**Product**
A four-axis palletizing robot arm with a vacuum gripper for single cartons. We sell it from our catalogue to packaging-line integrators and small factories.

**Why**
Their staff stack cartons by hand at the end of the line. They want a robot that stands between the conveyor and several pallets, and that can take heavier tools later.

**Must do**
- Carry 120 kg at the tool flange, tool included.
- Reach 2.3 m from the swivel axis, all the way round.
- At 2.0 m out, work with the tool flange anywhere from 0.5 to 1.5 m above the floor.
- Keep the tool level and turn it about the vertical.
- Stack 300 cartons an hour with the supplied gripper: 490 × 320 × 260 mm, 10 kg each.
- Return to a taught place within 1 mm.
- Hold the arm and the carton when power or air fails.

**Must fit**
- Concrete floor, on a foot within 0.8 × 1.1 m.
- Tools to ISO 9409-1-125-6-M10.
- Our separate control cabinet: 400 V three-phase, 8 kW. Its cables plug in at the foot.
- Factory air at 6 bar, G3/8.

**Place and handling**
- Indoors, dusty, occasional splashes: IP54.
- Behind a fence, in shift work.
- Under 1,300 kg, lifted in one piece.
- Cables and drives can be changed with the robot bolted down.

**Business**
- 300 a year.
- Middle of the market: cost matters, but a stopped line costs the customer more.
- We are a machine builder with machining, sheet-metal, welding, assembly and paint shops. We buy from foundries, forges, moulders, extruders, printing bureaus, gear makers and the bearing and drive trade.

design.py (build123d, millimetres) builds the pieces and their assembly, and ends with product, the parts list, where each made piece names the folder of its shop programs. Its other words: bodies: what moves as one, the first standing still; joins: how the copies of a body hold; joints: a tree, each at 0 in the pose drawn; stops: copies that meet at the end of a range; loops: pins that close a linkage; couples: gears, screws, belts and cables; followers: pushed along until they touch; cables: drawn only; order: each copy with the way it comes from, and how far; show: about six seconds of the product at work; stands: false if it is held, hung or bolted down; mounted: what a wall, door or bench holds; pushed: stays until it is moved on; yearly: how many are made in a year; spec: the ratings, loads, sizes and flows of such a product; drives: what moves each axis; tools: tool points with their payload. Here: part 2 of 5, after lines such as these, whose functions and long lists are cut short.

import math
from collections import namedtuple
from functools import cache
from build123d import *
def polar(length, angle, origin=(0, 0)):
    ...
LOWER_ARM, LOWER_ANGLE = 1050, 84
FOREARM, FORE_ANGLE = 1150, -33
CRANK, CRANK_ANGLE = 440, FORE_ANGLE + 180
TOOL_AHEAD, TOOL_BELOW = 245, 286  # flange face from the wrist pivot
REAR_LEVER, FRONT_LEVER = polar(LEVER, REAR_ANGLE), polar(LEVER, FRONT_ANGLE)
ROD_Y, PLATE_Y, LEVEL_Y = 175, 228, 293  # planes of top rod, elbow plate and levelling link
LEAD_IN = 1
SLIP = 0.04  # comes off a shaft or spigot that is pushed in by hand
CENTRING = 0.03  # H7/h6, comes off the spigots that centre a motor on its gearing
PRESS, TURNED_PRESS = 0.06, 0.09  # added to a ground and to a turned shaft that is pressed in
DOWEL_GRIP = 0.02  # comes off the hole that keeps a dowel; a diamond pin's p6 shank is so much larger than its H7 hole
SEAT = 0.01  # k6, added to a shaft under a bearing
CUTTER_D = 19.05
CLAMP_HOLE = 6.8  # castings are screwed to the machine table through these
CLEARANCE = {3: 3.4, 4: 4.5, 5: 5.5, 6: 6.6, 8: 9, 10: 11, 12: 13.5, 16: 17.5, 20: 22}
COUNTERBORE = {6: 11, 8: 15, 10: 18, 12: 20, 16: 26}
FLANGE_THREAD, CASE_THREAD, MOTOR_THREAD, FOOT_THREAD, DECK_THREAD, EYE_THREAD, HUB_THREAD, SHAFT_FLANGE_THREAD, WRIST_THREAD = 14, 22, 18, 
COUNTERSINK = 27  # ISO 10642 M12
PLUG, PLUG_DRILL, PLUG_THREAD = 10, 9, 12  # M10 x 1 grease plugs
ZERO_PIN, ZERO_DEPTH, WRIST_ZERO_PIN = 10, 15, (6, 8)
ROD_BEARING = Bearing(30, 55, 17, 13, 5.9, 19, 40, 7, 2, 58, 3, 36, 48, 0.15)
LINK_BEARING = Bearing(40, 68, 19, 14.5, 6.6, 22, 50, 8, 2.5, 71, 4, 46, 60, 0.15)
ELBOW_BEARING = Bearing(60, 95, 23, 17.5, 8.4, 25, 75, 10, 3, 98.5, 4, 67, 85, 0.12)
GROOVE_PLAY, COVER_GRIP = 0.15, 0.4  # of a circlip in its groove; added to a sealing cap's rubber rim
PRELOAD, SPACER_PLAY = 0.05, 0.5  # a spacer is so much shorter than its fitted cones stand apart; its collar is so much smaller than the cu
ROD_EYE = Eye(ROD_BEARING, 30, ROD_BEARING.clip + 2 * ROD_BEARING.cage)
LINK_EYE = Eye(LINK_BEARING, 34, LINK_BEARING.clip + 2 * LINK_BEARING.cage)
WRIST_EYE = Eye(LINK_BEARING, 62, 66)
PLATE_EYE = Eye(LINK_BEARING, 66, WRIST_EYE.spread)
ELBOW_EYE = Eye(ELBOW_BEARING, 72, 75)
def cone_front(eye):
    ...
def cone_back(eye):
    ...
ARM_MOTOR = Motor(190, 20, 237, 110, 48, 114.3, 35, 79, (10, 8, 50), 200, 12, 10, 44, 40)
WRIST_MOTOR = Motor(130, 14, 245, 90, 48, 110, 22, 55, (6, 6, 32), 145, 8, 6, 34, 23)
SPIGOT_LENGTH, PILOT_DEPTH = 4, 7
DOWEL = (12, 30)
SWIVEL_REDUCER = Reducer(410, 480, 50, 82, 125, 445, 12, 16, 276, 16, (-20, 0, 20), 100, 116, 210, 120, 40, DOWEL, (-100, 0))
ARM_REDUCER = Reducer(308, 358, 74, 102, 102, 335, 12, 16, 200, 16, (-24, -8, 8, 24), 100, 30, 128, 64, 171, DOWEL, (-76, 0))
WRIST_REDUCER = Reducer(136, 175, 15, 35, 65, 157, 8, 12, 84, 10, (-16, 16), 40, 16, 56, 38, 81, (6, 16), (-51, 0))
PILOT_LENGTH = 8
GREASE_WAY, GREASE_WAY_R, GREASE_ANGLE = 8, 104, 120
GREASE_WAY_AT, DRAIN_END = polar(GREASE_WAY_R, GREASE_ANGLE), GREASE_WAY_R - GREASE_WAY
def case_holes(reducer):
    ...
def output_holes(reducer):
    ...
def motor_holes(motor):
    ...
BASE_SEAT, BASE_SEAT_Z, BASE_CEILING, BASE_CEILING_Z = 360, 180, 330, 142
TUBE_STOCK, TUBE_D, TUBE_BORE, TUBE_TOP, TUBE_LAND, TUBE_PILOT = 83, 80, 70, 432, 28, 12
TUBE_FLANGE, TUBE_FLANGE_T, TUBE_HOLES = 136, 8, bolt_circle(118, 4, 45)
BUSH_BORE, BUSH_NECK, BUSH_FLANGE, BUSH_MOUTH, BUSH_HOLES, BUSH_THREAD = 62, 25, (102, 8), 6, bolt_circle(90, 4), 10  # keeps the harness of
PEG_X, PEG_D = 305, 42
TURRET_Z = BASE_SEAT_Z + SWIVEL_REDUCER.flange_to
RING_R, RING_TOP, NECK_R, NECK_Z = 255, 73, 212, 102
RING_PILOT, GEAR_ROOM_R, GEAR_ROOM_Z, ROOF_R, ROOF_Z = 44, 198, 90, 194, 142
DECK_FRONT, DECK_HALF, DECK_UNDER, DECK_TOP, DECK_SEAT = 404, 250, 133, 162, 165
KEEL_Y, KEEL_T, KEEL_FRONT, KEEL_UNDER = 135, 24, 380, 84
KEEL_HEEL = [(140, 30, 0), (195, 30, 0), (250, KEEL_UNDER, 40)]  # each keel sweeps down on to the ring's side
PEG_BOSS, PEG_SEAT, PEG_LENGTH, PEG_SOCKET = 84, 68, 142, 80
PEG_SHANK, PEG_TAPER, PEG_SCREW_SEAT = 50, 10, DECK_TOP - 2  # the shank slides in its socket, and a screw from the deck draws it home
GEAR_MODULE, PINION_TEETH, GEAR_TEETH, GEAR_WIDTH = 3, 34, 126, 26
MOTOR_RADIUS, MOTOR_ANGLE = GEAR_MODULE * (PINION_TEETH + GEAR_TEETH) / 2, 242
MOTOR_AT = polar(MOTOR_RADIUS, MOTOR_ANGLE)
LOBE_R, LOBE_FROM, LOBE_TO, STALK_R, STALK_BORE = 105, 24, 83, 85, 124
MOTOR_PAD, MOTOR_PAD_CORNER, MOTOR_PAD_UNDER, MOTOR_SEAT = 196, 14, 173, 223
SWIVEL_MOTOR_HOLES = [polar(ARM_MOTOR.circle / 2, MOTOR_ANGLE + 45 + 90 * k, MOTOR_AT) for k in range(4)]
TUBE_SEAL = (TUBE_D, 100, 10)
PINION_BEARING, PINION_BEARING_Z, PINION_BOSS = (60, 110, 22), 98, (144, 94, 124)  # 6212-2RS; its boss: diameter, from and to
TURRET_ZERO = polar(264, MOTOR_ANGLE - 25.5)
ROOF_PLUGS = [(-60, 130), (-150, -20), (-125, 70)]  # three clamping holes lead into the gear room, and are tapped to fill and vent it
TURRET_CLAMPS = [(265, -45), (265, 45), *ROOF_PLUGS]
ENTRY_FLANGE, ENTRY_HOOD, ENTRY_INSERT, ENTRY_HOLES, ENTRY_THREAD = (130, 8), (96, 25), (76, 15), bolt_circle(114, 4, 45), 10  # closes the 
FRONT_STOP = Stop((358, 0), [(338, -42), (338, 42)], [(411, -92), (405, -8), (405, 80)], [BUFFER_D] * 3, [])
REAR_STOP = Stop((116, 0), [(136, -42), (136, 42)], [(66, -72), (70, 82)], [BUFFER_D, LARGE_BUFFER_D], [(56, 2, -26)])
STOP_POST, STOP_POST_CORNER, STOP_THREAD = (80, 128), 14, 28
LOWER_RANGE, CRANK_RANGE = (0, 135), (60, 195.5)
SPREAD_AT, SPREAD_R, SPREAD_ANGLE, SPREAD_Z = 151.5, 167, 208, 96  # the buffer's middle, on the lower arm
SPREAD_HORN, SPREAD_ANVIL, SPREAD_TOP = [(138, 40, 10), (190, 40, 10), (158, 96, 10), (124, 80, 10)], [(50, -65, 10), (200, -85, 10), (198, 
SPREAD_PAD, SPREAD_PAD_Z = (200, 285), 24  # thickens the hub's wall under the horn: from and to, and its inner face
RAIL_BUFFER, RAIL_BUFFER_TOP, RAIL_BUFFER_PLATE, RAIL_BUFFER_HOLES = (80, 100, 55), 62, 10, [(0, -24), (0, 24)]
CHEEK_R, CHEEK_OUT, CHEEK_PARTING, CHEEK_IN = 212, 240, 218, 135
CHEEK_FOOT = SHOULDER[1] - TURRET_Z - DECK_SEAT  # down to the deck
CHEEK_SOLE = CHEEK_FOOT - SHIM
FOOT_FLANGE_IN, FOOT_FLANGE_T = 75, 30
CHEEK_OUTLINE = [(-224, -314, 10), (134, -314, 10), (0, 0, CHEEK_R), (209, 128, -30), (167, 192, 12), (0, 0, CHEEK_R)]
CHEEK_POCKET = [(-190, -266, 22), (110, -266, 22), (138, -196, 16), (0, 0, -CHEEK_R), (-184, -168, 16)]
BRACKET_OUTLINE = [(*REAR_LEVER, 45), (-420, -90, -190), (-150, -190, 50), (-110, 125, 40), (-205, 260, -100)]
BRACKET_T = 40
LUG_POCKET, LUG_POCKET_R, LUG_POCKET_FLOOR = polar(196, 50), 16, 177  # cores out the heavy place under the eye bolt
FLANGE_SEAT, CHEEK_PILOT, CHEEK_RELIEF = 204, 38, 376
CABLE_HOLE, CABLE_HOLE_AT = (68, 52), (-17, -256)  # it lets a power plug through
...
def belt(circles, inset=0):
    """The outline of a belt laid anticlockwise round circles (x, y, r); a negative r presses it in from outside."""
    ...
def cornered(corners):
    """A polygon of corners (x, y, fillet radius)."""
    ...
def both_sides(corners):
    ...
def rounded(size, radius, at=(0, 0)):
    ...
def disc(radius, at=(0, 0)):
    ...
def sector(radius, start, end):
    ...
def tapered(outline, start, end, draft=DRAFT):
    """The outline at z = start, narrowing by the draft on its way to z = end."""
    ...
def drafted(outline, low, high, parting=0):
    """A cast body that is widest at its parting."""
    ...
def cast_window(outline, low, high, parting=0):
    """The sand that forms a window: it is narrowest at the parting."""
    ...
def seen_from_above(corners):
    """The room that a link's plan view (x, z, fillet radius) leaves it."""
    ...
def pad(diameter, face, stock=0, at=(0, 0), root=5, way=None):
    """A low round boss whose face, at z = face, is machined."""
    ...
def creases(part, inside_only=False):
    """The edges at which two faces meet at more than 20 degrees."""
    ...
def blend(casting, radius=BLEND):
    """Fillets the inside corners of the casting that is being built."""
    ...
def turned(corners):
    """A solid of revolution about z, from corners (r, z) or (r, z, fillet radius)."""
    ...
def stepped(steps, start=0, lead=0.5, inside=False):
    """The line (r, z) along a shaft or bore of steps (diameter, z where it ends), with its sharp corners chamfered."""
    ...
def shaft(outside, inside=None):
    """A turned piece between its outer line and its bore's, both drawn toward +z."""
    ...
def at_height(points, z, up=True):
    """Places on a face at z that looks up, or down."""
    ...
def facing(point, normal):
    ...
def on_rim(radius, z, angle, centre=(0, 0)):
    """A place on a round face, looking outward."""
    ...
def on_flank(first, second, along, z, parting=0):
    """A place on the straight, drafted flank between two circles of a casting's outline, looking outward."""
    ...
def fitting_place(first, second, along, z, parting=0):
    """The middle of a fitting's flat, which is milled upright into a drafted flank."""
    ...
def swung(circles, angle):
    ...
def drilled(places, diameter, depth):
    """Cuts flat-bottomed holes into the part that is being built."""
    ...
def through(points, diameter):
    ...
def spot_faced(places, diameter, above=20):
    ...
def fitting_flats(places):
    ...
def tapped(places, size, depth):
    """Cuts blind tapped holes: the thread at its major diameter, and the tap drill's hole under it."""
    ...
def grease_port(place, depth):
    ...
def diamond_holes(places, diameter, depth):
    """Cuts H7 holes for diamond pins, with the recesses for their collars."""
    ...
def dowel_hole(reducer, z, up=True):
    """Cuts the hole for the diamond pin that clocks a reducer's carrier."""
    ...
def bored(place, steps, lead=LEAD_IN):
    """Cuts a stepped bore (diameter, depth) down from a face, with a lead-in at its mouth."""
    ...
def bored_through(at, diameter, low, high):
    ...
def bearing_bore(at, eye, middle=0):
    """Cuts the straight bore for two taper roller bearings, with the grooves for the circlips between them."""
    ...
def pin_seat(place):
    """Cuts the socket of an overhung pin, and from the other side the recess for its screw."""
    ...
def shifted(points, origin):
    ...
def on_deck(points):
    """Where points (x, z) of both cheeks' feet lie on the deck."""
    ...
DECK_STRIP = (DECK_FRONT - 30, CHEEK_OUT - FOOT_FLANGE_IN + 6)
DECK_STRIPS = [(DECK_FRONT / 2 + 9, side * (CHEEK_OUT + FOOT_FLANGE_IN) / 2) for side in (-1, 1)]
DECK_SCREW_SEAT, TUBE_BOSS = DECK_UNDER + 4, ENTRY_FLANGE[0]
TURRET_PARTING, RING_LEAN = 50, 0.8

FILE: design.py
def turret_room(stock=0):
    """The gear room and the pinion's shaft."""
    pilot, spigot, seat, (boss, low, high) = SWIVEL_REDUCER.body / 2 - stock, ARM_MOTOR.spigot / 2, PINION_BEARING[1] / 2, PINION_BOSS
    with BuildPart() as room:
        add(turned([(0, -10), (pilot, -10), (pilot, RING_PILOT - stock), (GEAR_ROOM_R, RING_PILOT - stock), (GEAR_ROOM_R, GEAR_ROOM_Z, 10), (ROOF_R, NECK_Z, 10), (ROOF_R, ROOF_Z, 15), (0, ROOF_Z)]))
        add([tapered(disc(22, at), ROOF_Z + 1, ROOF_Z - 16, 15) for at in on_deck(FOOT_SCREWS[:2])], mode=Mode.SUBTRACT)
        add(tapered(disc(boss / 2, MOTOR_AT), ROOF_Z + 1, low, 2), mode=Mode.SUBTRACT)
        with Locations(MOTOR_AT):
            add(turned([(0, RING_PILOT + 4), (STALK_BORE / 2, RING_PILOT + 4, 3), (STALK_BORE / 2, low - 3), (seat, low + 2), (seat, high), (STALK_BORE / 2, high + 14), (STALK_BORE / 2, MOTOR_SEAT - 19),
                        (spigot, MOTOR_SEAT - 14), (spigot, MOTOR_SEAT + 10), (0, MOTOR_SEAT + 10)]))
    return room.part


@cache
def turret_body(stock=0):
    with BuildPart() as turret:
        add(turned([(0, -stock), (RING_R - 14 - stock, -stock), (RING_R - RING_LEAN, 14 - RING_LEAN, 10), (RING_R, TURRET_PARTING), (RING_R - RING_LEAN, RING_TOP, 10), (NECK_R, NECK_Z, 20),
                    (NECK_R - 1.5, DECK_TOP - 2, 28), (0, DECK_TOP - 2)]))
        with BuildPart() as deck:
            add(tapered(rounded((DECK_FRONT, 2 * DECK_HALF), 12, (DECK_FRONT / 2, 0)), DECK_UNDER, DECK_TOP))
            fillet(creases(deck.part), 3)
        add([tapered(rounded(DECK_STRIP, 6, at), DECK_TOP - 2, DECK_SEAT + stock, 3) for at in DECK_STRIPS])
        for side in (-1, 1):
            with BuildPart() as keel:
                with BuildSketch(Plane.XZ.offset(side * KEEL_Y)):
                    add(cornered([*KEEL_HEEL, (KEEL_FRONT - 15, KEEL_UNDER, 25), (KEEL_FRONT + 12, DECK_UNDER + 4, 0), (140, DECK_UNDER + 4, 0)]))
                extrude(amount=KEEL_T / 2, both=True)
        add(tapered(disc(PEG_BOSS / 2 + 4, (PEG_X, 0)), DECK_UNDER + 2, PEG_SEAT - stock, 3))
        add(tapered(disc(TUBE_BOSS / 2 + 1), ROOF_Z, DECK_SEAT + stock, 2))
        add([tapered(rounded(STOP_POST, STOP_POST_CORNER, stop.post), DECK_TOP - 2, MOTOR_SEAT + stock) for stop in (FRONT_STOP, REAR_STOP)])
        blend(turret)
        add(tapered(disc(REAR_EYE_BOSS / 2, REAR_EYE), DECK_UNDER, REAR_EYE_SEAT + stock, 2))
        with Locations(Rot(0, 0, MOTOR_ANGLE)):
            with BuildPart(mode=Mode.PRIVATE) as lobe:
                add(drafted(belt([(MOTOR_RADIUS, 0, LOBE_R), (120, 0, 178)]), LOBE_FROM, LOBE_TO, TURRET_PARTING))
                fillet(creases(lobe.part), 10)
                add(tapered(belt([(MOTOR_RADIUS, 0, STALK_R), (150, 0, STALK_R - 15)]), LOBE_TO - 2, MOTOR_PAD_UNDER + 2))
                blend(lobe, 6)
                with BuildPart() as seat:
                    add(tapered(rounded((MOTOR_PAD, MOTOR_PAD), MOTOR_PAD_CORNER, (MOTOR_RADIUS, 0)), MOTOR_PAD_UNDER, MOTOR_SEAT + stock))
                    fillet(seat.edges().group_by(Axis.Z)[0], 5)
            add(lobe.part)
    return turret.part


def make_turret():
    with BuildPart() as turret:
        add(turret_body())
        add(turret_room(), mode=Mode.SUBTRACT)
        bored(Rot(180, 0, 0), [(SWIVEL_REDUCER.body, LEAD_IN + 1)])
        tapped(at_height(case_holes(SWIVEL_REDUCER), 0, up=False), 12, CASE_THREAD)
        bored(Pos(*MOTOR_AT, MOTOR_SEAT), [(ARM_MOTOR.spigot, LEAD_IN + 1)])
        tapped(at_height(SWIVEL_MOTOR_HOLES, MOTOR_SEAT), 12, MOTOR_THREAD)
        bored(Pos(0, 0, DECK_SEAT), [(TUBE_SEAL[1], TUBE_SEAL[2] + 1), (TUBE_D + 6, 40)])
        tapped(at_height(on_deck(FOOT_SCREWS[:2]), DECK_SEAT), 16, FOOT_THREAD)
        drilled(at_height(on_deck(FOOT_SCREWS[2:]), DECK_SEAT), 16, DECK_SEAT - DECK_UNDER)
        drilled(at_height(on_deck(FOOT_DOWELS[:1]), DECK_SEAT), DOWEL[0] - DOWEL_GRIP, DOWEL[1] / 2 + 2)
        diamond_holes(at_height(on_deck(FOOT_DOWELS[1:]), DECK_SEAT), DOWEL[0], DOWEL[1] / 2 + 2)
        through(on_deck(DECK_SCREWS), CLEARANCE[16])
        spot_faced(at_height(on_deck(DECK_SCREWS), DECK_SCREW_SEAT, up=False), COUNTERBORE[16], 6)
        bored(*at_height([(PEG_X, 0)], PEG_SEAT, up=False), [(PEG_SHANK, PEG_SOCKET)])
        through([(PEG_X, 0)], CLEARANCE[12])
        spot_faced(at_height([(PEG_X, 0)], PEG_SCREW_SEAT), COUNTERBORE[12], 6)
        tapped(at_height(FRONT_STOP.screws + REAR_STOP.screws, MOTOR_SEAT), 16, STOP_THREAD)
        through([TURRET_ZERO], ZERO_PIN)
        tapped(at_height([REAR_EYE], REAR_EYE_SEAT), 20, EYE_THREAD)
        tapped(at_height(ENTRY_HOLES, DECK_SEAT), 5, ENTRY_THREAD)
        through(ROOF_PLUGS, 10)
        through(TURRET_CLAMPS, CLAMP_HOLE)
    return turret.part


@cache
def cheek_casting(bracket, stock=0):
    """A cheek as the near one lies; its foot carries stock."""
    with BuildPart() as cheek:
        add(drafted(belt(CHEEK_OUTLINE), FOOT_FLANGE_IN, CHEEK_OUT, CHEEK_PARTING))
        fillet(cheek.edges().group_by(Axis.Z)[-1], 9)
        add(tapered(rounded((700, 700), 20, (0, 350 - CHEEK_FOOT + FOOT_FLANGE_T - 2)), FOOT_FLANGE_IN - 1, CHEEK_IN, 2), mode=Mode.SUBTRACT)
        if bracket:
            with BuildPart() as arm:
                add(drafted(belt(BRACKET_OUTLINE), CHEEK_PARTING - BRACKET_T * 0.7, CHEEK_PARTING + BRACKET_T * 0.3, CHEEK_PARTING))
                fillet(creases(arm.part), 6)
            add(pad(LEVEL_PAD, LEVEL_FACE, stock, REAR_LEVER, root=LEVEL_FACE - PLATE_Y))
        with BuildPart(mode=Mode.SUBTRACT) as pocket:
            add(tapered(belt(CHEEK_POCKET), CHEEK_IN - 1, CHEEK_PARTING, 2))
            fillet(pocket.edges().group_by(Axis.Z)[-1], 8)
        with BuildPart(mode=Mode.SUBTRACT) as lug_pocket:
            add(tapered(disc(LUG_POCKET_R, LUG_POCKET), CHEEK_IN - 1, LUG_POCKET_FLOOR, 2))
            fillet(lug_pocket.edges().group_by(Axis.Z)[-1], 6)
        add([tapered(rounded(CABLE_HOLE, CABLE_HOLE[1] / 2 - 1, CABLE_HOLE_AT), CHEEK_PARTING, z, -2) for z in (CHEEK_IN, CHEEK_OUT + 1)], mode=Mode.SUBTRACT)
        pilot, seat = ARM_REDUCER.body / 2 - 4, FLANGE_D / 2 - 4
        add(turned([(0, CHEEK_IN - 1), (CHEEK_RELIEF / 2 + 2, CHEEK_IN - 1), (CHEEK_RELIEF / 2, FLANGE_SEAT - CHEEK_PILOT, 8), (pilot + 1.5, FLANGE_SEAT - CHEEK_PILOT),
                    (pilot, CHEEK_PARTING), (seat, CHEEK_PARTING + 2, 4), (seat + 1, CHEEK_OUT + 1), (0, CHEEK_OUT + 1)]), mode=Mode.SUBTRACT)
        blend(cheek)
    return cheek.part


def cheek(bracket):
    with BuildPart() as part:
        add(cheek_casting(bracket))
        split(bisect_by=Plane.XZ.offset(CHEEK_SOLE), keep=Keep.BOTTOM)
        bored(Pos(0, 0, CHEEK_OUT), [(FLANGE_D, CHEEK_OUT - FLANGE_SEAT)])
        bored(Pos(0, 0, FLANGE_SEAT), [(ARM_REDUCER.body, CHEEK_PILOT + 1)])
        tapped(at_height(case_holes(ARM_REDUCER), FLANGE_SEAT), 12, CASE_THREAD)
        through(CHEEK_CLAMPS, CLAMP_HOLE)
        with Locations(*at_height(CHEEK_CLAMPS[2:], CHEEK_IN)):
            r, depth = CLAMP_RELIEF[0] / 2, CLAMP_RELIEF[1]
            add(turned([(0, 0), (r, 0), (r, depth), (0, depth + 0.6 * r)]), mode=Mode.SUBTRACT)
        through([CHEEK_ZERO], ZERO_PIN)
        drilled(at_height([CHEEK_ZERO], CHEEK_OUT), CLEARANCE[10], CHEEK_OUT - CHEEK_IN - CLAMP_RELIEF[1])
        underside = lambda points: [facing((x, -CHEEK_SOLE, z), (0, -1, 0)) for x, z in points]
        drilled(underside(FOOT_SCREWS), CLEARANCE[16], FOOT_FLANGE_T + 2)
        with Locations((0, FOOT_SCREW_SEAT - CHEEK_FOOT, FOOT_STRIP_TO)):
            Box(600, CUTTER_D, 60, align=(Align.CENTER, Align.MIN, Align.MAX), mode=Mode.SUBTRACT)
        tapped(underside(DECK_SCREWS), 16, DECK_THREAD)
        drilled(underside(FOOT_DOWELS), DOWEL[0], FOOT_FLANGE_T + 2)
        with BuildSketch(Plane.XY.offset(EYE_FLAT[2])):
            add(belt([(x, EYE_SEAT[1] + y, CUTTER_D / 2) for x, y in ((EYE_FLAT[0], CUTTER_D / 2), (EYE_FLAT[1], CUTTER_D / 2), (EYE_FLAT[0], 40))]))
        extrude(amount=CHEEK_OUT, mode=Mode.SUBTRACT)
        tapped([facing(EYE_SEAT, (0, 1, 0))], 20, EYE_THREAD)
        if bracket:
            pin_seat(Pos(*REAR_LEVER, LEVEL_FACE))
    return part.part


CHEEK_FITTING_PLACES = [fitting_place(CHEEK_OUTLINE[-1], CHEEK_OUTLINE[0], *at, CHEEK_PARTING) for at in CHEEK_FITTINGS]


def make_near_cheek():
    with BuildPart() as part:
        add(cheek(False))
        fitting_flats(CHEEK_FITTING_PLACES)
        tapped(CHEEK_FITTING_PLACES, 8, FITTING_THREAD)
    return part.part


def make_far_cheek():
    return mirror(cheek(True), Plane.XY)


# ---------------------------------------------------------------- arms and links
def access_window(at, outside, inside):
    return tapered(rounded(WINDOW, WINDOW_CORNER, at), outside, inside, 2)


def grip_seat(grip):
    """The face that a loop clamp stands on, in its link's frame; x lies along the lines, and y toward the far side."""
    return Pos(*grip.at) * Rot(0, 0, grip.heading + 90 + 90 * grip.seat) * Pos(0, -LOOP_CLAMP[2]) * Rot(-90, 0, 0)


def grip_screws(grip):
    return [grip_seat(grip) * Pos(*at) for at in CLAMP_CAP_SCREWS]


def cast_seat(grip, size):
    with BuildPart() as seat:
        Box(*size, align=HIGH)
        fillet(seat.edges().filter_by(Axis.Y), 3)
    return grip_seat(grip) * seat.part


@cache
def lower_arm_core():
    """The room in the lower arm, with its ways out at the hub, the fork and the access window."""
    with BuildPart() as room:
        add(tapered(belt(LOWER_OUTLINE, LOWER_WALL + 1), -LOWER_HALF, LOWER_HALF, 0))
        add(seen_from_above(LOWER_ROOM_PLAN), mode=Mode.INTERSECT)
        fillet(creases(room.part), 5)
        add([tapered(cornered(corners), -LOWER_HALF, LOWER_HALF, 0) for corners in (LOWER_ANVIL, FORK_NOTCH_RIM)], mode=Mode.SUBTRACT)
        with BuildPart() as mouth:
            with BuildSketch(Plane.XY.offset(-90)):
                add(sector(260, *LOWER_MOUTH))
            extrude(amount=128)
            fillet(mouth.edges().filter_by(Plane.XY).sort_by_distance((0, 0, -26))[:4], LOWER_MOUTH_CORNER)
        add(tapered(disc(SUPPORT_BOSS / 2 + 4), LOWER_NEAR, SUPPORT_BOSS_END, 10), mode=Mode.SUBTRACT)
        add([tapered(sector(260, *SPREAD_PAD), LOWER_NEAR + 1, SPREAD_PAD_Z, 10), cast_seat(LOWER_GRIP, GRIP_PAD)], mode=Mode.SUBTRACT)
        with BuildSketch(Plane.YZ.offset(FORK_FROM - 30)):
            add(rounded(BULKHEAD_HOLE, 25, (BULKHEAD_HOLE_Y, 0)))
        extrude(amount=40)
        add(seen_from_above(both_sides([(FORK_FROM, FORK_HALF, 18), (LOWER_ARM + 130, FORK_HALF, 0)])) & tapered(rounded((500, 330), 20, (LOWER_ARM, -25)), -100, 100, 0))
        add(seen_from_above(both_sides([(FORK_NOTCH[0], FORK_HALF, FORK_NOTCH_CORNER), (FORK_FROM + 20, FORK_HALF, 0)])) & tapered(rounded((400, 100), 20, (FORK_FROM, FORK_NOTCH[1] - 50)), -100, 100, 0))
        with BuildPart() as pockets:
            add(drafted(belt(EAR_POCKET), -EAR_POCKET_FLOOR, EAR_POCKET_FLOOR))
            fillet(pockets.edges().filter_by(lambda edge: abs(edge.center().Z) > FORK_HALF).filter_by(Plane.XY), 6)
        add(access_window(LOWER_WINDOW, -LOWER_HALF - 25, LOWER_WALL - LOWER_HALF + 4))
    return room.part


@cache
def lower_arm_body(stock=0):
    with BuildPart() as arm:
        add(drafted(belt(LOWER_OUTLINE), -LOWER_HALF - 5, LOWER_HALF + 5))
        add(seen_from_above(LOWER_PLAN), mode=Mode.INTERSECT)
        fillet(creases(arm.part), 9)
        with BuildPart() as lug:
            add(drafted(belt(LUG_OUTLINE), -LUG_HALF, LUG_HALF))
            fillet(creases(lug.part), 4)
        with BuildPart() as spread_horn:
            add(tapered(belt(swung(SPREAD_HORN, SPREAD_ANGLE)), SPREAD_PAD_Z, SPREAD_TOP))
            fillet(creases(spread_horn.part), 3)
        with BuildPart() as horn:
            add(tapered(belt(swung(LOWER_HORN, 270 - LOWER_RANGE[1])), *LOWER_HORN_Z[::-1]))
            fillet(creases(horn.part), 5)
        add([pad(ELBOW_PAD, side * ELBOW_FACE, stock, (LOWER_ARM, 0), root=3) for side in (-1, 1)])
        add([pad(HUB_PAD, -HUB_FACE, stock, root=15), pad(SUPPORT_BOSS, SUPPORT_FACE, stock)])
        blend(arm)
    return arm.part


LOWER_PORT, CRANK_PORT = on_rim(*LOWER_DRAIN, -GREASE_ANGLE), on_rim(*CRANK_DRAIN, GREASE_ANGLE)
LOWER_WAY_AT = polar(GREASE_WAY_R, -GREASE_ANGLE)

SUPPORT_SEAT = [(SUPPORT_BEARING[1] + 0.5, SUPPORT_Z - 2 * SUPPORT_FLOAT - SUPPORT_BOSS_END), (SUPPORT_BORE, SUPPORT_END + SUPPORT_FLOAT - SUPPORT_BOSS_END)]  # lead-in and seat
LUG_SEAT = Pos(*LUG_SEAT_AT) * Rot(0, 0, LUG_SLOPE) * Rot(-90, 0, 0)
SPREAD_SEAT = on_flank(*swung(SPREAD_HORN, SPREAD_ANGLE)[:2], SPREAD_R - SPREAD_HORN[0][0], SPREAD_Z, SPREAD_PAD_Z)
LOWER_FITTING_PLACES = [fitting_place(*LOWER_OUTLINE[2:], *at) for at in LOWER_FITTINGS]


def make_lower_arm():
    with BuildPart() as arm:
        add(lower_arm_body())
        add(lower_arm_core(), mode=Mode.SUBTRACT)
        bored(Pos(0, 0, -HUB_FACE) * Rot(180, 0, 0), [(ARM_REDUCER.pilot, 40)])
        drilled([Pos(0, 0, SUPPORT_FACE)], SUPPORT_LIP, SUPPORT_FACE - SUPPORT_BOSS_END)
        bored(*at_height([(0, 0)], SUPPORT_BOSS_END, up=False), SUPPORT_SEAT, 0)
        dowel_hole(ARM_REDUCER, -HUB_FACE, up=False)
        drilled(at_height([LOWER_WAY_AT], -HUB_FACE, up=False), GREASE_WAY, HUB_FACE + LOWER_DRAIN[1])
        grease_port(LOWER_PORT, LOWER_DRAIN[0] - DRAIN_END)
        drilled(at_height([LOWER_ZERO], -LOWER_HALF, up=False), ZERO_PIN, ZERO_DEPTH)
        drilled(at_height(output_holes(ARM_REDUCER), -HUB_FACE, up=False), 16, 40)
        bored_through((LOWER_ARM, 0), ELBOW_BEARING.land, -ELBOW_FACE, ELBOW_FACE)
        tapped(at_height(shifted(SHAFT_HOLES, (LOWER_ARM, 0)), -ELBOW_FACE, up=False), 8, SHAFT_FLANGE_THREAD)
        drilled(at_height(shifted(COVER_HOLES, LOWER_WINDOW), -LOWER_HALF, up=False), 6, LOWER_WALL + 2)
        fitting_flats(LOWER_FITTING_PLACES)
        drilled(LOWER_FITTING_PLACES, 8, LOWER_WALL + 2)
        with Locations(LUG_SEAT):
            Box(1.4 * RAIL_BUFFER[0], RAIL_BUFFER[1], 10, align=LOW, mode=Mode.SUBTRACT)
        tapped([LUG_SEAT * Pos(*at) for at in RAIL_BUFFER_HOLES], 8, FLANGE_THREAD)
        tapped([SPREAD_SEAT], 16, STOP_THREAD)
        tapped(grip_screws(LOWER_GRIP), 5, LOOP_CLAMP_THREAD)
        through(LOWER_CLAMPS, CLAMP_HOLE)
    return arm.part


def link_fork(pin, way, depth, root=TAIL_FORK_ROOT):
    """The gap for the drive link's eye; it is open toward the way."""
    return seen_from_above(both_sides([(pin - way * depth, LINK_FORK_HALF, root), (pin + way * 120, LINK_FORK_HALF, 0)]))


@cache
def crank_body(stock=0):
    with BuildPart() as crank:
        add(drafted(belt(CRANK_ARM_OUTLINE), -70, CRANK_FACE + 5, CRANK_PARTING))
        add(seen_from_above(CRANK_PLAN), mode=Mode.INTERSECT)
        fillet(creases(crank.part), 4)
        with BuildPart() as anvil:
            add(drafted(belt(swung(SPREAD_ANVIL, SPREAD_ANGLE - SPREAD_AT)), CRANK_NECK_BACK, SPREAD_TOP - 3, CRANK_PARTING))
            fillet(creases(anvil.part), 2)
        blend(crank, ANVIL_BLEND)
        with BuildPart() as web:
            add(drafted(belt(CRANK_WEB_OUTLINE), CRANK_BACK, CRANK_WEB, CRANK_PARTING))
            fillet(creases(web.part), 3)
        add(tapered(disc(CRANK_HUB_R), CRANK_WEB - 2, HUB_FACE + stock))
        with BuildPart() as horn:
            add(drafted(belt(swung(CRANK_HORN, 270 - CRANK_RANGE[0])), *CRANK_HORN_Z, CRANK_PARTING))
            fillet(creases(horn.part), 2)
        inner, outer = CRANK_RELIEF
        add(turned([(inner, CRANK_BACK - 5), (outer, CRANK_BACK - 5), (outer - 3, CRANK_PARTING, 6), (inner + 3, CRANK_PARTING, 6)]), mode=Mode.SUBTRACT)
        add([pad(LINK_PAD, z, stock, (CRANK, 0), root=3) for z in (-LINK_FORK_FACE, CRANK_FACE + 2)])
        blend(crank)
    return crank.part


def crank_core():
    """The fork's gap, and the room in the arm behind it."""
    with BuildPart() as room:
        add(tapered(belt(CRANK_ARM_OUTLINE, CRANK_WALL), CRANK_PARTING, -LINK_FORK_HALF - 5))
        add(seen_from_above(CRANK_ROOM_PLAN), mode=Mode.INTERSECT)
        fillet(creases(room.part), 4)
        add(link_fork(CRANK, 1, CRANK_FORK_DEPTH, CRANK_FORK_ROOT))
    return room.part


def make_crank():
    with BuildPart() as crank:
        add(crank_body())
        add(crank_core(), mode=Mode.SUBTRACT)
        bored(Pos(0, 0, HUB_FACE), [(ARM_REDUCER.pilot, PILOT_LENGTH + JOURNAL_HEAD[1] + 1), (JOURNAL_D, 80)])
        dowel_hole(ARM_REDUCER, HUB_FACE)
        drilled(at_height([GREASE_WAY_AT], HUB_FACE), GREASE_WAY, HUB_FACE - CRANK_DRAIN[1])
        grease_port(CRANK_PORT, CRANK_DRAIN[0] - DRAIN_END)
        through([CRANK_ZERO], ZERO_PIN)
        tapped(at_height(output_holes(ARM_REDUCER), HUB_FACE), 16, HUB_THREAD)
        bored_through((CRANK, 0), LINK_BEARING.land, -LINK_FORK_FACE, CRANK_FACE + 2)
        tapped(at_height(shifted(PIN_HOLES, (CRANK, 0)), -LINK_FORK_FACE, up=False), 6, FLANGE_THREAD)
        through([CRANK_LUG_HOLE], CRANK_LUG_HOLE_D)
        through(CRANK_CLAMPS, CLAMP_HOLE)
    return crank.part


def spine(link):
    """The link's middle line, from eye to eye."""
    ends = (0, 0, 0), (link.length, 0, 0)
    return Edge.make_three_point_arc(ends[0], (link.length / 2, link.bow, 0), ends[1]) if link.bow else Edge.make_line(*ends)


def on_spine(link, distances):
    """Points of the middle line at these distances from each eye."""
    line = spine(link)
    return [tuple(line @ t)[:2] for d in distances for t in (d / line.length, 1 - d / line.length)]


def slot_along(link, start, end, width):
    """A slot between two distances along the link's middle line."""
    line = spine(link)
    middle = line.trim((start + width / 2) / line.length, (end - width / 2) / line.length)
    with BuildSketch() as slot:
        if link.bow:
            SlotArc(middle, width)
        else:
            SlotCenterPoint(middle @ 0.5, middle @ 1, width)
    return slot.sketch


def link_eyes(link):
    return [(0, 0), (link.length, 0)]


@cache
def link_casting(link, stock=0):
    run, cheek_z = spine(link).length, link.eye.half - 2
    with BuildSketch() as outline:
        add(slot_along(link, 5 - link.width / 2, run - 5 + link.width / 2, link.width))
        with Locations(*link_eyes(link)):
            Circle(link.eye_r)
        fillet(outline.vertices().filter_by(lambda v: 1 < v.X < link.length - 1), link.flare)
    half_plan = [(-80, cheek_z, 0), (link.eye_r - 4, cheek_z, 30), (link.eye_r + 45, link.half, 60)]
    with BuildPart() as casting:
        add(drafted(outline.sketch, -link.eye.half, link.eye.half))
        add(seen_from_above(both_sides(half_plan + [(link.length - x, z, r) for x, z, r in half_plan[::-1]])), mode=Mode.INTERSECT)
        if link == DRIVE_LINK:
            for middle in [run / 2 + side * distance for side in (-1, 1) for distance in SLOTS_AT]:
                add(cast_window(slot_along(link, middle - SLOT_LENGTH / 2, middle + SLOT_LENGTH / 2, SLOT_WIDTH), -link.half - 3, link.half + 3), mode=Mode.SUBTRACT)
        fillet(creases(casting.part), link.round)
        for side in (-1, 1):
            if link == DRIVE_LINK:
                add([tapered(disc(EYE_POCKET / 2, at), side * link.eye.half, side * (link.half - EYE_POCKET_DEPTH), 8) for at in on_spine(link, [EYE_POCKET_AT])], mode=Mode.SUBTRACT)
            else:
                add(tapered(slot_along(link, FLUTE_FROM, run - FLUTE_FROM, link.width - 2 * FLUTE_RIM), side * (link.half + 1), side * (link.half - FLUTE_DEPTH), 25), mode=Mode.SUBTRACT)
            add([pad(link.pad, side * link.eye.half, stock, at, root=3) for at in link_eyes(link)])
        blend(casting)
    return casting.part


def link_clamps(link):
    return on_spine(link, [EYE_POCKET_AT, spine(link).length / 2 - SLOT_BRIDGE] if link == DRIVE_LINK else LINK_CLAMPS_AT)


def machined_link(link):
    with BuildPart() as part:
        add(link_casting(link))
        for at in link_eyes(link):
            bearing_bore(at, link.eye)
        through(link_clamps(link), CLAMP_HOLE)
    return part.part


def make_drive_link():
    return machined_link(DRIVE_LINK)


def make_levelling_link():
    return machined_link(LEVEL_LINK)


def make_top_rod():
    return machined_link(TOP_ROD)


def mouth_way(mouth):
    """It is open from its end to its hub, and on round this, past the saddle's inner end."""
    rim = [polar(80, mouth.facing + a, (mouth.hub, 0)) for a in (-90, 90)]
    if mouth.end > mouth.hub:
        corners = [(rim[0][0], -100), (mouth.end, -100), (mouth.end, mouth.floor), (mouth.hub, mouth.floor), (mouth.hub, 0), rim[0]]
    else:
        corners = [(mouth.end, -100), (rim[1][0], -100), rim[1], (mouth.hub, mouth.floor), (mouth.end, mouth.floor)]
    with BuildPart() as way:
        with BuildSketch():
            Polygon(*corners, align=None)
            add(disc(SADDLE_R, (mouth.hub, 0)), mode=Mode.SUBTRACT)
        extrude(amount=MOUTH_WIDTH / 2, both=True)
        fillet(way.edges().filter_by(Axis.Y).filter_by_position(Axis.X, mouth.end - 1, mouth.end + 1), 12)
    return way.part


@cache
def forearm_core():
    """The room in the forearm and its tail, with the two cable ways in its underside and the access window."""
    with BuildPart() as room:
        add(drafted(belt(FORE_ROOM), -FORE_HALF, FORE_HALF))
        add(seen_from_above(both_sides(FORE_ROOM_PLAN)), mode=Mode.INTERSECT)
        fillet(creases(room.part), 6)
        with BuildPart() as tail:
            add(tapered(belt(FORE_OUTLINE, FORE_WALL), -FORE_HALF, FORE_HALF, 0))
            add(seen_from_above(both_sides(TAIL_ROOM_PLAN)), mode=Mode.INTERSECT)
            fillet(creases(tail.part), 5)
        add([mouth_way(mouth) for mouth in FORE_MOUTHS])
        add([cast_seat(grip, GRIP_BRIDGE) for grip in (HUMP_GRIP, TIP_GRIP)], mode=Mode.SUBTRACT)
        add(access_window(FORE_WINDOW, -FORE_HALF - 25, FORE_WALL - FORE_HALF + 4))
    return room.part


@cache
def forearm_body(stock=0):
    with BuildPart() as arm:
        add(drafted(belt(FORE_OUTLINE), -FORE_HALF - 5, FORE_HALF + 5))
        add(seen_from_above(both_sides(FORE_PLAN)), mode=Mode.INTERSECT)
        fillet(creases(arm.part), 7)
        for side in (-1, 1):
            add([pad(d, side * z, stock, (x, 0), root=3) for d, z, x in ((LINK_PAD, LINK_FORK_FACE, -CRANK), (FORE_ELBOW_PAD, ELBOW_EYE.half, 0), (FORE_TIP_PAD, WRIST_EYE.half, FOREARM))])
            for at, length in TAIL_POCKETS:
                add(tapered(rounded((length, TAIL_POCKET_WIDTH), 14, at), side * (FORE_HALF + 1), side * TAIL_POCKET_FLOOR, 5), mode=Mode.SUBTRACT)
        blend(arm)
    return arm.part


def make_forearm():
    with BuildPart() as arm:
        add(forearm_body())
        add([forearm_core(), link_fork(-CRANK, -1, TAIL_FORK_DEPTH)], mode=Mode.SUBTRACT)
        bearing_bore((0, 0), ELBOW_EYE)
        bearing_bore((FOREARM, 0), WRIST_EYE)
        bored_through((-CRANK, 0), LINK_BEARING.land, -LINK_FORK_FACE, LINK_FORK_FACE)
        tapped(at_height(shifted(PIN_HOLES, (-CRANK, 0)), -LINK_FORK_FACE, up=False), 6, FLANGE_THREAD)
        drilled(at_height(shifted(COVER_HOLES, FORE_WINDOW), -FORE_HALF, up=False), 6, FORE_WALL + 2)
        tapped(grip_screws(HUMP_GRIP) + grip_screws(TIP_GRIP), 5, LOOP_CLAMP_THREAD)
        through(FORE_M8, 8)  # for the user's fittings
        through(FORE_M12, 12)
    return arm.part


def make_mouth_liner():
    """A saddle on a hub, facing +x. The loop lies on it as the joint bends, and its flanges keep the lines off the cast cheeks."""
    inner, half, (flange, height) = SADDLE_R + LINER_GLUE, MOUTH_WIDTH / 2 - LINER_GLUE, LINER_FLANGE
    side = [(inner, half, 0), (SADDLE_R + height, half, 0), (SADDLE_R + height, half - flange, 2), (SADDLE_R + LINER_WALL, half - flange, 3)]
    with BuildPart() as liner:
        add(turned(both_sides(side)))
        split(bisect_by=Plane.YZ.offset(0.5))
    return liner.part


# The pads on the plate's near (1) and far (-1) side: place, face and diameter. The first takes a pin, and the second the other pin's screw.
PLATE_PADS = {1: [(FRONT_LEVER, PLATE_FACE, PLATE_PAD), (REAR_LEVER, PLATE_FACE, PLATE_PAD)], -1: [(REAR_LEVER, PLATE_Y - LEVEL_FACE, LEVEL_PAD), (FRONT_LEVER, -PLATE_FACE, PLATE_PAD)]}


@cache
def elbow_plate_casting(stock=0):
    with BuildPart() as plate:
        add(drafted(belt(PLATE_OUTLINE), -PLATE_HALF, PLATE_HALF))
        add(cast_window(belt(PLATE_WINDOW), -PLATE_HALF - 1, PLATE_HALF + 1), mode=Mode.SUBTRACT)
        fillet(creases(plate.part), 5)
        add(drafted(disc(PLATE_HUB_R), PLATE_HUB_AT - PLATE_EYE.half - stock, PLATE_HUB_AT + PLATE_EYE.half + stock))
        for side in (-1, 1):
            add(tapered(belt(PLATE_POCKET), side * (PLATE_HALF + 1), side * (PLATE_HALF - PLATE_POCKET_DEPTH), 15), mode=Mode.SUBTRACT)
        add([pad(diameter, face, stock, at, root=abs(face) - PLATE_HALF + 1) for pads in PLATE_PADS.values() for at, face, diameter in pads])
        blend(plate)
    return plate.part


def make_elbow_plate():
    with BuildPart() as plate:
        add(elbow_plate_casting())
        bearing_bore((0, 0), PLATE_EYE, PLATE_HUB_AT)
        pin_seat(Pos(*FRONT_LEVER, PLATE_FACE))
        pin_seat(Pos(*REAR_LEVER, PLATE_Y - LEVEL_FACE) * Rot(180, 0, 0))
        through(PLATE_CLAMPS, CLAMP_HOLE)
    return plate.part


# ---------------------------------------------------------------- wrist
HORN_FACE = ROD_Y - ROD_EYE.half - ROD_GAP
TOOL_AXIS = (TOOL_AHEAD, 0)
WRIST_SEAT = (WRIST_MOTOR.side + 4, WRIST_MOTOR.side + 4)
WRIST_PLUGS = [facing((TOOL_AHEAD, side * WRIST_BOSS / 2, WRIST_PLUG_Z), (0, side, 0)) for side in (-1, 1)]
UPRIGHT = Rot(90, 0, 0)  # stands a side view up: its z becomes -y
WRIST_ZERO = on_rim(WRIST_BOSS / 2, WRIST_ZERO_Z, 180, TOOL_AXIS)


def on_far_side(points, y):
    return [facing((x, y, z), (0, 1, 0)) for x, z in points]


@cache
def wrist_casting(stock=0):
    """It parts between the ears, in the plane of the tool axis; the horn has its own parting, on the fork's core."""
    with BuildPart() as wrist:
        with Locations(UPRIGHT):
            add(drafted(belt(WRIST_OUTLINE, -WRIST_CROWN), -EAR_OUT - 5, EAR_OUT + 5))
        plan = [(-100, -EAR_OUT, 0), (WRIST_FRONT, -EAR_OUT, WRIST_CORNER), (WRIST_FRONT + WRIST_CROWN, 0, 200), (WRIST_FRONT, EAR_OUT, WRIST_CORNER), (-100, EAR_OUT, 0)]
        extrude(cornered(plan), amount=200, both=True, mode=Mode.INTERSECT)
        fillet(creases(wrist.part), 6)
        with BuildSketch(Plane.XZ):  # the fork's gap
            add(cornered([(-100, -200, 0), (WRIST_THROAT, -200, 0), (WRIST_THROAT, WRIST_FLOOR, 8), (400, WRIST_FLOOR, 0), (400, 100, 0), (-100, 100, 0)]))
        extrude(amount=EAR_IN, both=True, mode=Mode.SUBTRACT)
        with BuildPart(mode=Mode.PRIVATE) as horn:
            add(drafted(belt(HORN_OUTLINE), -HORN_OUT, -HORN_IN, -HORN_PARTING))
            add(cast_window(belt(HORN_WINDOW), -HORN_OUT - 1, HORN_OUT - 2 * HORN_PARTING + 1, -HORN_PARTING), mode=Mode.SUBTRACT)
            fillet(creases(horn.part), 5)
        with Locations(UPRIGHT):
            add([horn.part, pad(LINK_PAD, EAR_FACE, stock, root=3), pad(LINK_PAD, -HORN_PIN_FACE, stock, root=3), pad(PLATE_PAD, -HORN_FACE, stock, FRONT_LEVER, root=24)])
            add(tapered(belt(EAR_PANEL), EAR_OUT + 1, EAR_OUT - EAR_PANEL_DEPTH, 25), mode=Mode.SUBTRACT)
        blend(wrist)
        with Locations(UPRIGHT):
            add(tapered(rounded(MAST_PAD, MAST_PAD_CORNER, MAST_PAD_AT), -HORN_IN - 2, stock - MAST_FACE, 3))
        with Locations((*TOOL_AXIS, WRIST_UNDER + 2)):
            Cylinder(WRIST_BOSS / 2, WRIST_UNDER + 2 - WRIST_REDUCER_SEAT + stock, align=HIGH)
        add(tapered(rounded(WRIST_SEAT, 12, TOOL_AXIS), WRIST_FLOOR - 2, WRIST_MOTOR_SEAT + stock, 3))
    return wrist.part


def make_wrist_body():
    with BuildPart() as wrist:
        add(wrist_casting())
        with Locations(UPRIGHT):
            add(shaft(stepped([(LINK_BEARING.land, EAR_FACE)], -HORN_PIN_FACE, LEAD_IN, inside=True)), mode=Mode.SUBTRACT)
        tapped(on_far_side(PIN_HOLES, HORN_PIN_FACE), 6, FLANGE_THREAD)
        pin_seat(*on_far_side([FRONT_LEVER], HORN_FACE))
        drilled(on_far_side(MAST_SCREWS, HORN_OUT), CLEARANCE[6], HORN_OUT - MAST_FACE)
        drilled(on_far_side(MAST_SCREWS, HORN_OUT), COUNTERBORE[6], MAST_SCREW_SEAT)
        drilled(on_far_side(WRIST_CLAMPS_ACROSS, HORN_OUT), CLAMP_HOLE, HORN_OUT - HORN_IN)
        bored(Pos(*TOOL_AXIS, WRIST_MOTOR_SEAT), [(WRIST_MOTOR.spigot, PILOT_DEPTH)])
        bored(Pos(*TOOL_AXIS, WRIST_MOTOR_SEAT - PILOT_DEPTH), [(WRIST_SEAL[1], 14), (WRIST_THROAT_BORE, 40)])
        tapped(at_height(shifted(motor_holes(WRIST_MOTOR), TOOL_AXIS), WRIST_MOTOR_SEAT), 8, WRIST_THREAD)
        bored(Pos(*TOOL_AXIS, WRIST_REDUCER_SEAT) * Rot(180, 0, 0), [(WRIST_REDUCER.body, WRIST_ROOM)])
        tapped(at_height(shifted(case_holes(WRIST_REDUCER), TOOL_AXIS), WRIST_REDUCER_SEAT, up=False), 8, WRIST_THREAD)
        drilled(on_far_side(WRIST_CLAMP_SCREWS, HORN_OUT), CLEARANCE[6], HORN_OUT - EAR_IN)
        drilled(on_far_side(WRIST_CLAMP_SCREWS, HORN_OUT), COUNTERBORE[6], WRIST_CLAMP_SEAT)
        drilled([WRIST_ZERO], *WRIST_ZERO_PIN)
        drilled(WRIST_PLUGS, PLUG, WRIST_BOSS / 2 - WRIST_REDUCER.body / 2 + 2)
        through(WRIST_CLAMPS_UP, CLAMP_HOLE)
    return wrist.part


# ---------------------------------------------------------------- turned pieces
TUBE_END = TUBE_TOP - BASE_CEILING_Z  # for the tube and its flange, z = 0 on the base's ceiling
TUBE_LINES = (stepped([(TUBE_D + TURNED_PRESS, TUBE_PILOT), (TUBE_STOCK, TUBE_END - TUBE_LAND), (TUBE_D, TUBE_END)], -TUBE_FLANGE_T, LEAD_IN), stepped([(TUBE_BORE, TUBE_END)], -TUBE_FLANGE_T, 2, inside=True))
TUBE_FLANGE_LINES = (stepped([(TUBE_FLANGE, 0), (SWIVEL_REDUCER.pilot - SLIP, TUBE_PILOT)], -TUBE_FLANGE_T, LEAD_IN), stepped([(TUBE_D, TUBE_PILOT)], -TUBE_FLANGE_T, inside=True))


def make_cable_tube():
    with BuildPart() as tube:
        add(shaft(*TUBE_LINES))
    return tube.part


def make_tube_flange():
    with BuildPart() as flange:
        add(shaft(*TUBE_FLANGE_LINES))
        through(TUBE_HOLES, CLEARANCE[6])
        tapped(at_height(BUSH_HOLES, -TUBE_FLANGE_T, up=False), 4, BUSH_THREAD)
    return flange.part


BUSH_OUTSIDE = stepped([(BUSH_FLANGE[0], 0), (TUBE_BORE - 0.6, BUSH_NECK)], -BUSH_FLANGE[1], LEAD_IN)
BUSH_INSIDE = [(BUSH_BORE / 2 + BUSH_MOUTH, -BUSH_FLANGE[1]), (BUSH_BORE / 2 + 2, 3 - BUSH_FLANGE[1]), (BUSH_BORE / 2, 2), (BUSH_BORE / 2, BUSH_NECK - 6), (BUSH_BORE / 2 + 1.5, BUSH_NECK)]


def make_tube_bush():
    with BuildPart() as bush:
        add(shaft(BUSH_OUTSIDE, BUSH_INSIDE))
        through(BUSH_HOLES, CLEARANCE[4])
    return bush.part


PEG_LINE = stepped([(PEG_SHANK - SLIP, -PEG_TAPER)], -PEG_SOCKET, 2)[:2] + [((PEG_SHANK - SLIP) / 2, -PEG_TAPER), (PEG_D / 2, 0)] + stepped([(PEG_D, PEG_LENGTH)], 0, 2)[2:]


def make_stop_peg():
    """Its shank lies toward -z. The drive's peak torque bends it with 26 kN and 480 MPa. A crash at full speed, 3 kJ, bends it over by 20 degrees at 72 kN, still behind the dog's tooth.
    The shank is 1.7 times as strong and stays straight: with the turret at its zero and the screw out, the peg drops beside the dome, and a new one goes in."""
    with BuildPart() as peg:
        add(shaft(PEG_LINE))
        tapped(at_height([(0, 0)], -PEG_SOCKET, up=False), 12, END_THREAD)
    return peg.part


def gear_outline(teeth):
    """Involute teeth of 20 degrees, the first one on +x."""
    pitch = GEAR_MODULE * teeth / 2
    base, root, tip = pitch * math.cos(math.radians(20)), pitch - 1.25 * GEAR_MODULE, pitch + GEAR_MODULE
    roll = lambda r: math.tan(math.acos(min(base / r, 1))) - math.acos(min(base / r, 1))
    half = lambda r: math.degrees((math.pi * GEAR_MODULE / 2 - BACKLASH) / (2 * pitch) + roll(pitch) - roll(r))
    radii = [max(root, base) + (tip - max(root, base)) * k / 4 for k in range(5)]
    with BuildSketch() as outline:
        with BuildLine():
            for k in range(teeth):
                a, after = 360 * k / teeth, 360 * (k + 1) / teeth
                for side in (-1, 1):
                    Spline(*[polar(r, a + side * half(r)) for r in radii])
                    if root < base:
                        Line(polar(root, a + side * half(root)), polar(base, a + side * half(base)))
                ThreePointArc(polar(tip, a - half(tip)), polar(tip, a), polar(tip, a + half(tip)))
                ThreePointArc(polar(root, a + half(root)), polar(root, (a + after) / 2), polar(root, after - half(root)))
        make_face()
    return outline.sketch


GEAR_INSIDE = stepped([(GEAR_BORE, GEAR_WEB), (GEAR_RIM, GEAR_WIDTH)], 0, LEAD_IN, inside=True)


def make_centre_gear():
    with BuildPart() as gear:
        extrude(gear_outline(GEAR_TEETH), amount=GEAR_WIDTH, dir=(0, 0, 1))
        add(shaft(GEAR_INSIDE), mode=Mode.SUBTRACT)
        through(GEAR_HOLES, CLEARANCE[8])
    return gear.part


def keyway_to(motor):
    """From the axis to the floor of the hub's keyway, DIN 6885."""
    return motor.shaft / 2 + 0.41 * motor.key[1]


def keyway(motor, mouth, depth):
    with Locations((0, 0, mouth)):
        Box(keyway_to(motor), motor.key[0], depth - KEYWAY_END, align=(Align.MIN, Align.CENTER, Align.MAX), mode=Mode.SUBTRACT)

PINION_SOCKET = PINION_Z + PINION_LENGTH - (TURRET_Z + MOTOR_SEAT - ARM_MOTOR.shaft_length)
PINION_SHOULDER = TURRET_Z + PINION_BEARING_Z - PINION_Z
PINION_GROOVE = PINION_SHOULDER + PINION_BEARING[2]
PINION_SHANK = stepped([(PINION_COLLAR, PINION_SHOULDER), (PINION_BEARING[0] + SEAT, PINION_GROOVE + 8), (PINION_SLEEVE, PINION_LENGTH)], PINION_WIDTH - 2, LEAD_IN)
PINION_INSIDE = (stepped([(COUNTERBORE[10], PINION_SCREW_SEAT), (CLEARANCE[10], PINION_LENGTH - PINION_SOCKET), (ARM_MOTOR.shaft, PINION_LENGTH - LEAD_IN)], lead=0)
                 + [(ARM_MOTOR.shaft / 2 + LEAD_IN, PINION_LENGTH)])
KEYWAY_END = 6  # from a keyway's end to its bore's floor


def make_swivel_pinion():
    """Its own bearing, 38 from the middle of its teeth, takes the tooth force off the motor's shaft."""
    with BuildPart() as pinion:
        extrude(gear_outline(PINION_TEETH), amount=PINION_WIDTH, dir=(0, 0, 1))
        add(shaft(PINION_SHANK))
        with Locations((0, 0, PINION_GROOVE)):
            add(make_plain_ring(*PINION_CLIP[:2], PINION_CLIP[2] + GROOVE_PLAY), mode=Mode.SUBTRACT)
        add(shaft(PINION_INSIDE), mode=Mode.SUBTRACT)
        keyway(ARM_MOTOR, PINION_LENGTH, PINION_SOCKET)
    return pinion.part


FLANGE_OUTSIDE = stepped([(FLANGE_SPIGOT[0] - CENTRING, 0), (FLANGE_D - 1, FLANGE_T), (FLANGE_BOSS, FLANGE_HEIGHT)], -FLANGE_SPIGOT[1], LEAD_IN)
FLANGE_INSIDE = stepped([(FLANGE_ROOM, FLANGE_ROOM_DEPTH), (FLANGE_THROAT, INPUT_SEAL_Z), (INPUT_SEAL[1], FLANGE_HEIGHT - PILOT_DEPTH), (ARM_MOTOR.spigot, FLANGE_HEIGHT)], -FLANGE_SPIGOT[1], LEAD_IN, inside=True)


def make_motor_flange():
    """It centres the motor on the reducer itself, within 0.03; its rim stands clear of the cheek."""
    with BuildPart() as flange:
        add(shaft(FLANGE_OUTSIDE, FLANGE_INSIDE))
        through(case_holes(ARM_REDUCER), CLEARANCE[12])
        tapped(at_height(motor_holes(ARM_MOTOR), FLANGE_HEIGHT), 12, MOTOR_THREAD)
        through(FLANGE_PLUGS, 10)
    return flange.part


JOURNAL_SEAT = HUB_FACE - PILOT_LENGTH - JOURNAL_HEAD[1] - 1
JOURNAL_END = SUPPORT_Z + 0.5 - JOURNAL_SEAT
JOURNAL_OUTSIDE = stepped([(SUPPORT_BEARING[0] + SEAT, SUPPORT_END - JOURNAL_SEAT), (JOURNAL_D + PRESS, 0), JOURNAL_HEAD], JOURNAL_END, LEAD_IN)


def make_crank_journal():
    """Pressed into the crank, it runs in the lower arm's bearing, through which the two share their radial loads. Its end screw and washer draw the inner ring on, up to the shoulder."""
    with BuildPart() as journal:
        add(shaft(JOURNAL_OUTSIDE))
        tapped(at_height([(0, 0)], JOURNAL_END, up=False), 20, JOURNAL_THREAD)
    return journal.part


def fork_pin_line(face, eye):
    b = eye.bearing
    return stepped([(PIN_FLANGE, -face), (b.land - SLIP, -cone_back(eye)), (b.bore + SEAT, cone_back(eye) - 1), (b.bore - SLIP, cone_back(eye) + PIN_NOSE)], -face - PIN_FLANGE_T, LEAD_IN)


def fork_pin(face, eye):
    """Screwed to the far ear of a fork; a sleeve in the near ear clamps the bearings against its shoulder."""
    with BuildPart() as pin:
        add(shaft(fork_pin_line(face, eye)))
        through(PIN_HOLES, CLEARANCE[6])
        tapped([Pos(0, 0, cone_back(eye) + PIN_NOSE)], 12, END_THREAD)
    return pin.part


def make_link_pin():
    return fork_pin(LINK_FORK_FACE, LINK_EYE)


def make_wrist_pin():
    return fork_pin(HORN_PIN_FACE, WRIST_EYE)


CRANK_SLEEVE, SLEEVE_SEAT = 69, PIN_NOSE + 0.5 + SLEEVE_WEB


def sleeve_lines(length):
    return stepped([(LINK_BEARING.land - SLIP, length)], 0, LEAD_IN), stepped([(LINK_BEARING.bore, PIN_NOSE + 0.5), (CLEARANCE[12], SLEEVE_SEAT), (SLEEVE_RECESS, length)], inside=True)


def pin_sleeve(length):
    with BuildPart() as sleeve:
        add(shaft(*sleeve_lines(length)))
    return sleeve.part


def make_pin_sleeve():
    return pin_sleeve(SLEEVE)


def make_crank_sleeve():
    return pin_sleeve(CRANK_SLEEVE)


ROD_SEAT = ROD_EYE.half + ROD_GAP  # from the eye's middle to the face that carries its pin
ROD_PIN_END = ROD_SEAT + PIN_SOCKET - 1
ROD_PIN_LINE = stepped([(ROD_PIN_HEAD[0], -cone_back(ROD_EYE)), (ROD_BEARING.bore + SEAT, cone_back(ROD_EYE) - 1), (ROD_BEARING.bore - SLIP, ROD_PIN_END)], -cone_back(ROD_EYE) - ROD_PIN_HEAD[1], LEAD_IN)


def make_rod_pin():
    with BuildPart() as pin:
        add(shaft(ROD_PIN_LINE))
        tapped([Pos(0, 0, ROD_PIN_END)], 12, END_THREAD)
    return pin.part


SEAL_RING = (ROD_BEARING.land, ROD_BEARING.bore, ROD_SEAT - cone_back(ROD_EYE))  # outside, bore, length


def ring_lines(outside, bore, length):
    return stepped([(outside, length)], lead=0.3), stepped([(bore, length)], inside=True)


def ring(outside, bore, length):
    with BuildPart() as part:
        add(shaft(*ring_lines(outside, bore, length)))
    return part.part


def make_seal_ring():
    return ring(*SEAL_RING)


def cup_ring_sizes(b):
    return b.od - 0.2, b.cup_abutment, b.cage


def make_cup_ring_55():
    return ring(*cup_ring_sizes(ROD_BEARING))


def make_cup_ring_68():
    return ring(*cup_ring_sizes(LINK_BEARING))


def make_cup_ring_95():
    return ring(*cup_ring_sizes(ELBOW_BEARING))


def spacer_lines(eye):
    b, end, collar = eye.bearing, cone_front(eye) - PRELOAD / 2, eye.spread / 2 - eye.bearing.cage
    return stepped([(b.cone_abutment, -collar), (round(2 * raceway(b, 0) - SPACER_PLAY, 1), collar), (b.cone_abutment, end)], -end, 0.3), stepped([(b.bore + 0.2, end)], -end, inside=True)


def spacer(eye):
    """Its ends pass under the cages. Its collar goes through a pressed cup and lies in the circlips, which keep it within the pin's lead-in."""
    with BuildPart() as part:
        add(shaft(*spacer_lines(eye)))
    return part.part


def make_rod_spacer():
    return spacer(ROD_EYE)


def make_link_spacer():
    return spacer(LINK_EYE)


def make_cone_spacer():
    return spacer(WRIST_EYE)


def make_elbow_spacer():
    return spacer(ELBOW_EYE)


CENTRING_LINES = (stepped([(GRIP_PILOT + TURNED_PRESS, 0), (TOOL_BORE - SLIP, 7)], -8), stepped([(60, 7)], -8, inside=True))


def make_centring_ring():
    """Pressed into the gripper plate, whose top is z = 0, it finds the tool flange's recess."""
    with BuildPart() as part:
        add(shaft(*CENTRING_LINES))
    return part.part


PLATE_MIDDLE = PLATE_HUB_AT - PLATE_Y
SHAFT_FAR, SHAFT_NEAR = PLATE_MIDDLE - cone_back(PLATE_EYE) + 0.5, cone_back(ELBOW_EYE) + SHAFT_NOSE
SHAFT_LINE = stepped([(LINK_BEARING.bore + SEAT, PLATE_MIDDLE + cone_back(PLATE_EYE)), (LINK_BEARING.land, -ELBOW_FACE - SHAFT_FLANGE_T), (SHAFT_FLANGE, -ELBOW_FACE),
                      (ELBOW_BEARING.land - SLIP, -cone_back(ELBOW_EYE)), (ELBOW_BEARING.bore + SEAT, cone_back(ELBOW_EYE) - 1), (ELBOW_BEARING.bore - SLIP, SHAFT_NEAR)], SHAFT_FAR, LEAD_IN)
SHAFT_SCREW_SEAT = -ELBOW_FACE - SHAFT_FLANGE_T + 9


def make_elbow_shaft():
    """It carries the forearm between the lower arm's ears, and the elbow plate on its overhung end."""
    with BuildPart() as part:
        add(shaft(SHAFT_LINE))
        through(SHAFT_HOLES, CLEARANCE[8])
        spot_faced(at_height(SHAFT_HOLES, SHAFT_SCREW_SEAT, up=False), COUNTERBORE[8], 10)
        tapped([Pos(0, 0, SHAFT_NEAR)], 16, CAP_THREAD)
        tapped(at_height([(0, 0)], SHAFT_FAR, up=False), 12, END_THREAD)
    return part.part


CAP_NECK = ELBOW_FACE + 1 - cone_back(ELBOW_EYE)
CAP_SEAT = CAP_NECK + CAP_HEAD_T - CAP_RECESS
CAP_LINES = (stepped([(ELBOW_BEARING.land - SLIP, CAP_NECK), (CAP_HEAD, CAP_NECK + CAP_HEAD_T)], 0, 2),
             stepped([(ELBOW_BEARING.bore, SHAFT_NOSE + 0.5), (CLEARANCE[16], CAP_SEAT), (40, CAP_NECK + CAP_HEAD_T)], inside=True))


def make_elbow_cap():
    with BuildPart() as cap:
        add(shaft(*CAP_LINES))
    return cap.part


WASHER_LINES = (stepped([(END_WASHER[0], END_WASHER[1])]), [(CLEARANCE[12] / 2, 0), (CLEARANCE[12] / 2, END_WASHER[1] - (COUNTERSINK - CLEARANCE[12]) / 2), (COUNTERSINK / 2, END_WASHER[1])])


def make_end_washer():
    with BuildPart() as washer:
        add(shaft(*WASHER_LINES))
    return washer.part


OUTPUT_LINES = (stepped([(OUTPUT_D, OUTPUT_TOP)], TOOL_PROUD, LEAD_IN),
                stepped([(TOOL_D + SLIP, TOOL_T)], TOOL_PROUD, LEAD_IN, inside=True)[:2] + [((TOOL_D + SLIP) / 2, TOOL_T)],
                [(OUTPUT_WELL[0] / 2, OUTPUT_WELL[1])] + stepped([(OUTPUT_WELL[0], OUTPUT_TOP - PILOT_LENGTH - 1), (WRIST_REDUCER.pilot, OUTPUT_TOP)], OUTPUT_WELL[1], inside=True)[2:])
OUTPUT_PORT, OUTPUT_ZERO = on_rim(OUTPUT_D / 2, OUTPUT_PORT_Z, GREASE_ANGLE), on_rim(OUTPUT_D / 2, OUTPUT_PORT_Z, 180)
OUTPUT_PORT_DEPTH = (OUTPUT_D - OUTPUT_WELL[0]) / 2 + 1
